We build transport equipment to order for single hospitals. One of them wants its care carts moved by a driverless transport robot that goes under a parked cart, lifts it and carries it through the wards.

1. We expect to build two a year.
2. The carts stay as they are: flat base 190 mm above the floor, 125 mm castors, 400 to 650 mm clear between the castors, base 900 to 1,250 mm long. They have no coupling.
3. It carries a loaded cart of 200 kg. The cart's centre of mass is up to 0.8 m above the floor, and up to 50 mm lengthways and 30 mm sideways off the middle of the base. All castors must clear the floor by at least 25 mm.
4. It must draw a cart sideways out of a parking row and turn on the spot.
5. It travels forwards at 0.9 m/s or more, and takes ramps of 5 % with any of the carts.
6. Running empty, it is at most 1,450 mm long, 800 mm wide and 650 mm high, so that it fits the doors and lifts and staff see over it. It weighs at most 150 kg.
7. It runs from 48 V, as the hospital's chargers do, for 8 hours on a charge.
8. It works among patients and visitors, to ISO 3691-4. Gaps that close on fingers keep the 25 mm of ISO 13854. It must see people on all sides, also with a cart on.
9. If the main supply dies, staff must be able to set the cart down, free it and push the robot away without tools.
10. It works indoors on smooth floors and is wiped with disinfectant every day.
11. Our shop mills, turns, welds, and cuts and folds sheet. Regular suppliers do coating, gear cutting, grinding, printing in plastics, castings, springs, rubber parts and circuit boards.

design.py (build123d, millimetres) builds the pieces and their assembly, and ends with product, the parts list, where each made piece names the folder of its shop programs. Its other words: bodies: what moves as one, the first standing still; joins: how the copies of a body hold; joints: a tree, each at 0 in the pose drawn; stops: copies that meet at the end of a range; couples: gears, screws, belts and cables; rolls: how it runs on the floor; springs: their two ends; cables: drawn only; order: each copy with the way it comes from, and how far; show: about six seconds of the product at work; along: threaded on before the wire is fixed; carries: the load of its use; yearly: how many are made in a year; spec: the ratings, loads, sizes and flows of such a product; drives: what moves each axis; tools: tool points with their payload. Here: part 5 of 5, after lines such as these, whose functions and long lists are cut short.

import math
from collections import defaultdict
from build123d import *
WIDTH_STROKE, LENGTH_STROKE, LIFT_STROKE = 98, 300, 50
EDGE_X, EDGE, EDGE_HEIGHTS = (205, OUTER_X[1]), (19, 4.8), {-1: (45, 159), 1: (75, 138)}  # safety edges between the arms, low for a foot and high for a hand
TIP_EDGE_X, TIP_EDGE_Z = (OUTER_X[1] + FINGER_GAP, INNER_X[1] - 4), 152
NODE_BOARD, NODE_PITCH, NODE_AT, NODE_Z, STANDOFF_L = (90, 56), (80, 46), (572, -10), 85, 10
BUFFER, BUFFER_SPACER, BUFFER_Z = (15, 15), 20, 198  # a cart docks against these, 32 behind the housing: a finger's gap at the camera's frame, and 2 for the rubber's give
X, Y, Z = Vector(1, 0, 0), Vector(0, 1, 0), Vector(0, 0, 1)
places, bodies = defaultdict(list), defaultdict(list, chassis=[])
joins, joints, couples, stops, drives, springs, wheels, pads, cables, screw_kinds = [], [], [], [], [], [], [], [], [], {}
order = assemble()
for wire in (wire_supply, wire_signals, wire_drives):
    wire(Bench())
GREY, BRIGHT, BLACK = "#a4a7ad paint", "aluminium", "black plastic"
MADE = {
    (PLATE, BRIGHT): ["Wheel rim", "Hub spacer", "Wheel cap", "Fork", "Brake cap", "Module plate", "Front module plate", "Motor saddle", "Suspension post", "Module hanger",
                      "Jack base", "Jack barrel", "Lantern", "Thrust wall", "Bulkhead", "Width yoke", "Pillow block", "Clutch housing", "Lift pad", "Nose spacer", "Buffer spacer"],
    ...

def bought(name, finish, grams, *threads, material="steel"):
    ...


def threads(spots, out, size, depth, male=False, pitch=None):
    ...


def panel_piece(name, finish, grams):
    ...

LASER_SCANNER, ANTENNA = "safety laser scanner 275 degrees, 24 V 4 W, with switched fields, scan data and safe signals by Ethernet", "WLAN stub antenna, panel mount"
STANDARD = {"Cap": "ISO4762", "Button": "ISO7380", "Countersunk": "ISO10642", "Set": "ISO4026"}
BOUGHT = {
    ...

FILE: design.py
    "Brake chopper": bought("brake chopper 57 V with resistor of 2.7 ohm, 21 A for 0.3 s, 25 W mean, with thermal cut-out", "#2f3338 paint", 220, material="aluminium"),
    "Computer": bought("fanless box computer 24 V 35 W with WLAN and CAN", "#2f3338 paint", 1100, material="aluminium"),
    "Inertial sensor": bought("inertial measurement unit 5 V, USB", "#d9731a paint", 35, material="aluminium"),
    "Mounting rail": bought("top-hat rail EN 60715 TS35 x 292", "zinc steel", 100),
    "Network switch": bought("Ethernet switch, 8 ports, 24 V 4 W, rail clip", "#6b7078 plastic", 220, material="plastic"),
    "Safety controller": bought("safety controller 24 V 6 W, two-channel inputs and outputs, safe Ethernet and CANopen Safety, rail clip", "#f2c12e plastic", 420, material="plastic"),
    "Converter": bought("DC converter 48 V to 24 V 180 W, rail clip", "#8d939b plastic", 510, material="plastic"),
    "Contactor": bought("DC contactor 60 V 50 A with precharge, coil 24 V, mirror contact and make contact, rail clip", "#d8d8d2 plastic", 380, material="plastic"),
    "Main fuse": bought("fuse holder with fuse 40 A 80 V, rail clip", "#d8d8d2 plastic", 90, material="plastic"),
    "Converter fuse": bought("fuse terminal with blade fuse 7.5 A 58 V, rail clip", BLACK, 25, material="plastic"),
    "Charging fuse": bought("fuse terminal with blade fuse 20 A 58 V, rail clip", BLACK, 25, material="plastic"),
    "Stop button": panel_piece("emergency stop button 22 mm, two break contacts", "#c0281e plastic", 45),
    "Stop collar": bought("emergency stop collar 44 mm", "#f2c12e plastic", 8, material="plastic"),
    "Reset button": panel_piece("push button 22 mm, 24 V", "#2a5db0 plastic", 30),
    "Main switch": panel_piece("battery main switch 22 mm, 60 V 50 A", "#c0281e plastic", 90),
    "Key switch": panel_piece("key switch 22 mm, three positions, spring return from one side, two poles, 24 V 10 A", BLACK, 60),
    "Charging socket": panel_piece("charging socket 22 mm, 60 V 20 A, with pilot contact", BLACK, 35),
    "Distance sensor": panel_piece("ultrasonic distance sensor 22 mm, 24 V", BLACK, 40),
    "Antenna": panel_piece(ANTENNA, BLACK, 45), "Antenna radome": bought(ANTENNA, "white plastic", 10, material="plastic"),
    "Grommet": bought("rubber grommet 9 x 15 for 3 mm sheet", "black rubber", 1.2, material="rubber"),
    "Cable gland": bought("split cable gland M25x1.5 with slit insert for four cables", BLACK, 18, threads([(0, 0, 0)], Z, 25, 8, True, 1.5), material="plastic"),
    "Gland nut": bought("split gland lock nut M25x1.5", BLACK, 2, threads([(0, 0, 0)], -Z, 25, 4, pitch=1.5), material="plastic"),
    **{name: bought(f"self-adhesive safety edge 19 x 4.8 x {end - start}, four-wire, trips at 10 N", "black rubber", grams, material="rubber")
       for name, (start, end), grams in (("Safety edge", EDGE_X, 85), ("Tip safety edge", TIP_EDGE_X, 18))},
    "Docking buffer": bought("rubber buffer 15 x 15 with stud M4x30", "black rubber", 8, threads([(0, 0, 0)], Z, 4, BUFFER_SPACER + 10, True), material="rubber"),
    "Large cable bush": bought("flanged cable bush 36 x 40 x 12", BLACK, 4, material="plastic"), "Small cable bush": bought("flanged cable bush 18 x 22 x 12", BLACK, 2, material="plastic"),
    "Ring nut": bought("ring nut M22x1.5", BLACK, 3, threads([(0, 0, 0)], -Z, 22, 6, pitch=1.5), material="plastic"),
    "Thumb screw": bought("knurled thumb screw DIN 464 M4x8", "blackened steel", 12, threads([(0, 0, 0)], Z, 4, 8, True)),
    "Dowel": {"bought": "ISO2338 4x12"}, "Large dowel": {"bought": "ISO2338 8x20"},
    "Standoff": {"bought": f"STANDOFF M3x{STANDOFF_L}"}, "Clinch nut": {"bought": "CLINCH M4"}, "Tapping screw": {"bought": "TAPPING 2.9x9.5"},
    **{name: {"bought": f"{STANDARD[kind]} M{size}x{length}"} for name, (kind, size, length) in screw_kinds.items()},
}
LIFTS = [d["joint"] for d in drives if d["joint"].endswith("lift")]
STEERING = [d["joint"] for d in drives if d["joint"].endswith("steering")]
PAYLOAD = 200

product = {
    "name": "Hospital cart transport robot",
    "yearly": 2,
    "pieces": {**{name: {"folder": name.lower().replace(" ", "_"), "material": material, "finish": finish} for (material, finish), names in MADE.items() for name in names}, **BOUGHT},
    "bodies": dict(bodies),
    "joins": joins,
    "joints": joints,
    "couples": couples,
    "stops": stops,
    "springs": springs,
    "drives": drives,
    "rolls": {"along": [1, 0, 0], "wheels": wheels},
    "tools": [{"on": ring, "at": spot, "payload_kg": PAYLOAD / len(pads)} for ring, spot in pads],
    "carries": [{"on": [ring for ring, _ in pads], "newtons": round(PAYLOAD * 9.81)}],
    "cables": cables,
    "order": order,
    "show": [
        {"move": {"roll": 500}, "seconds": 1.4},
        {"move": {"near length": LENGTH_STROKE, "far length": LENGTH_STROKE}, "seconds": 1},
        {"move": {name: 90 for name in STEERING}, "seconds": 0.6},
        {"move": {"near width": WIDTH_STROKE}, "seconds": 1},
        {"move": {**{name: LIFT_STROKE for name in LIFTS}, **{name: 0 for name in STEERING}}, "seconds": 1},
        {"move": {"roll": 0}, "light": True, "seconds": 1.4},
    ],
    "spec": {"grams": 120000, "volts": 48, "run_hours": 8},
}
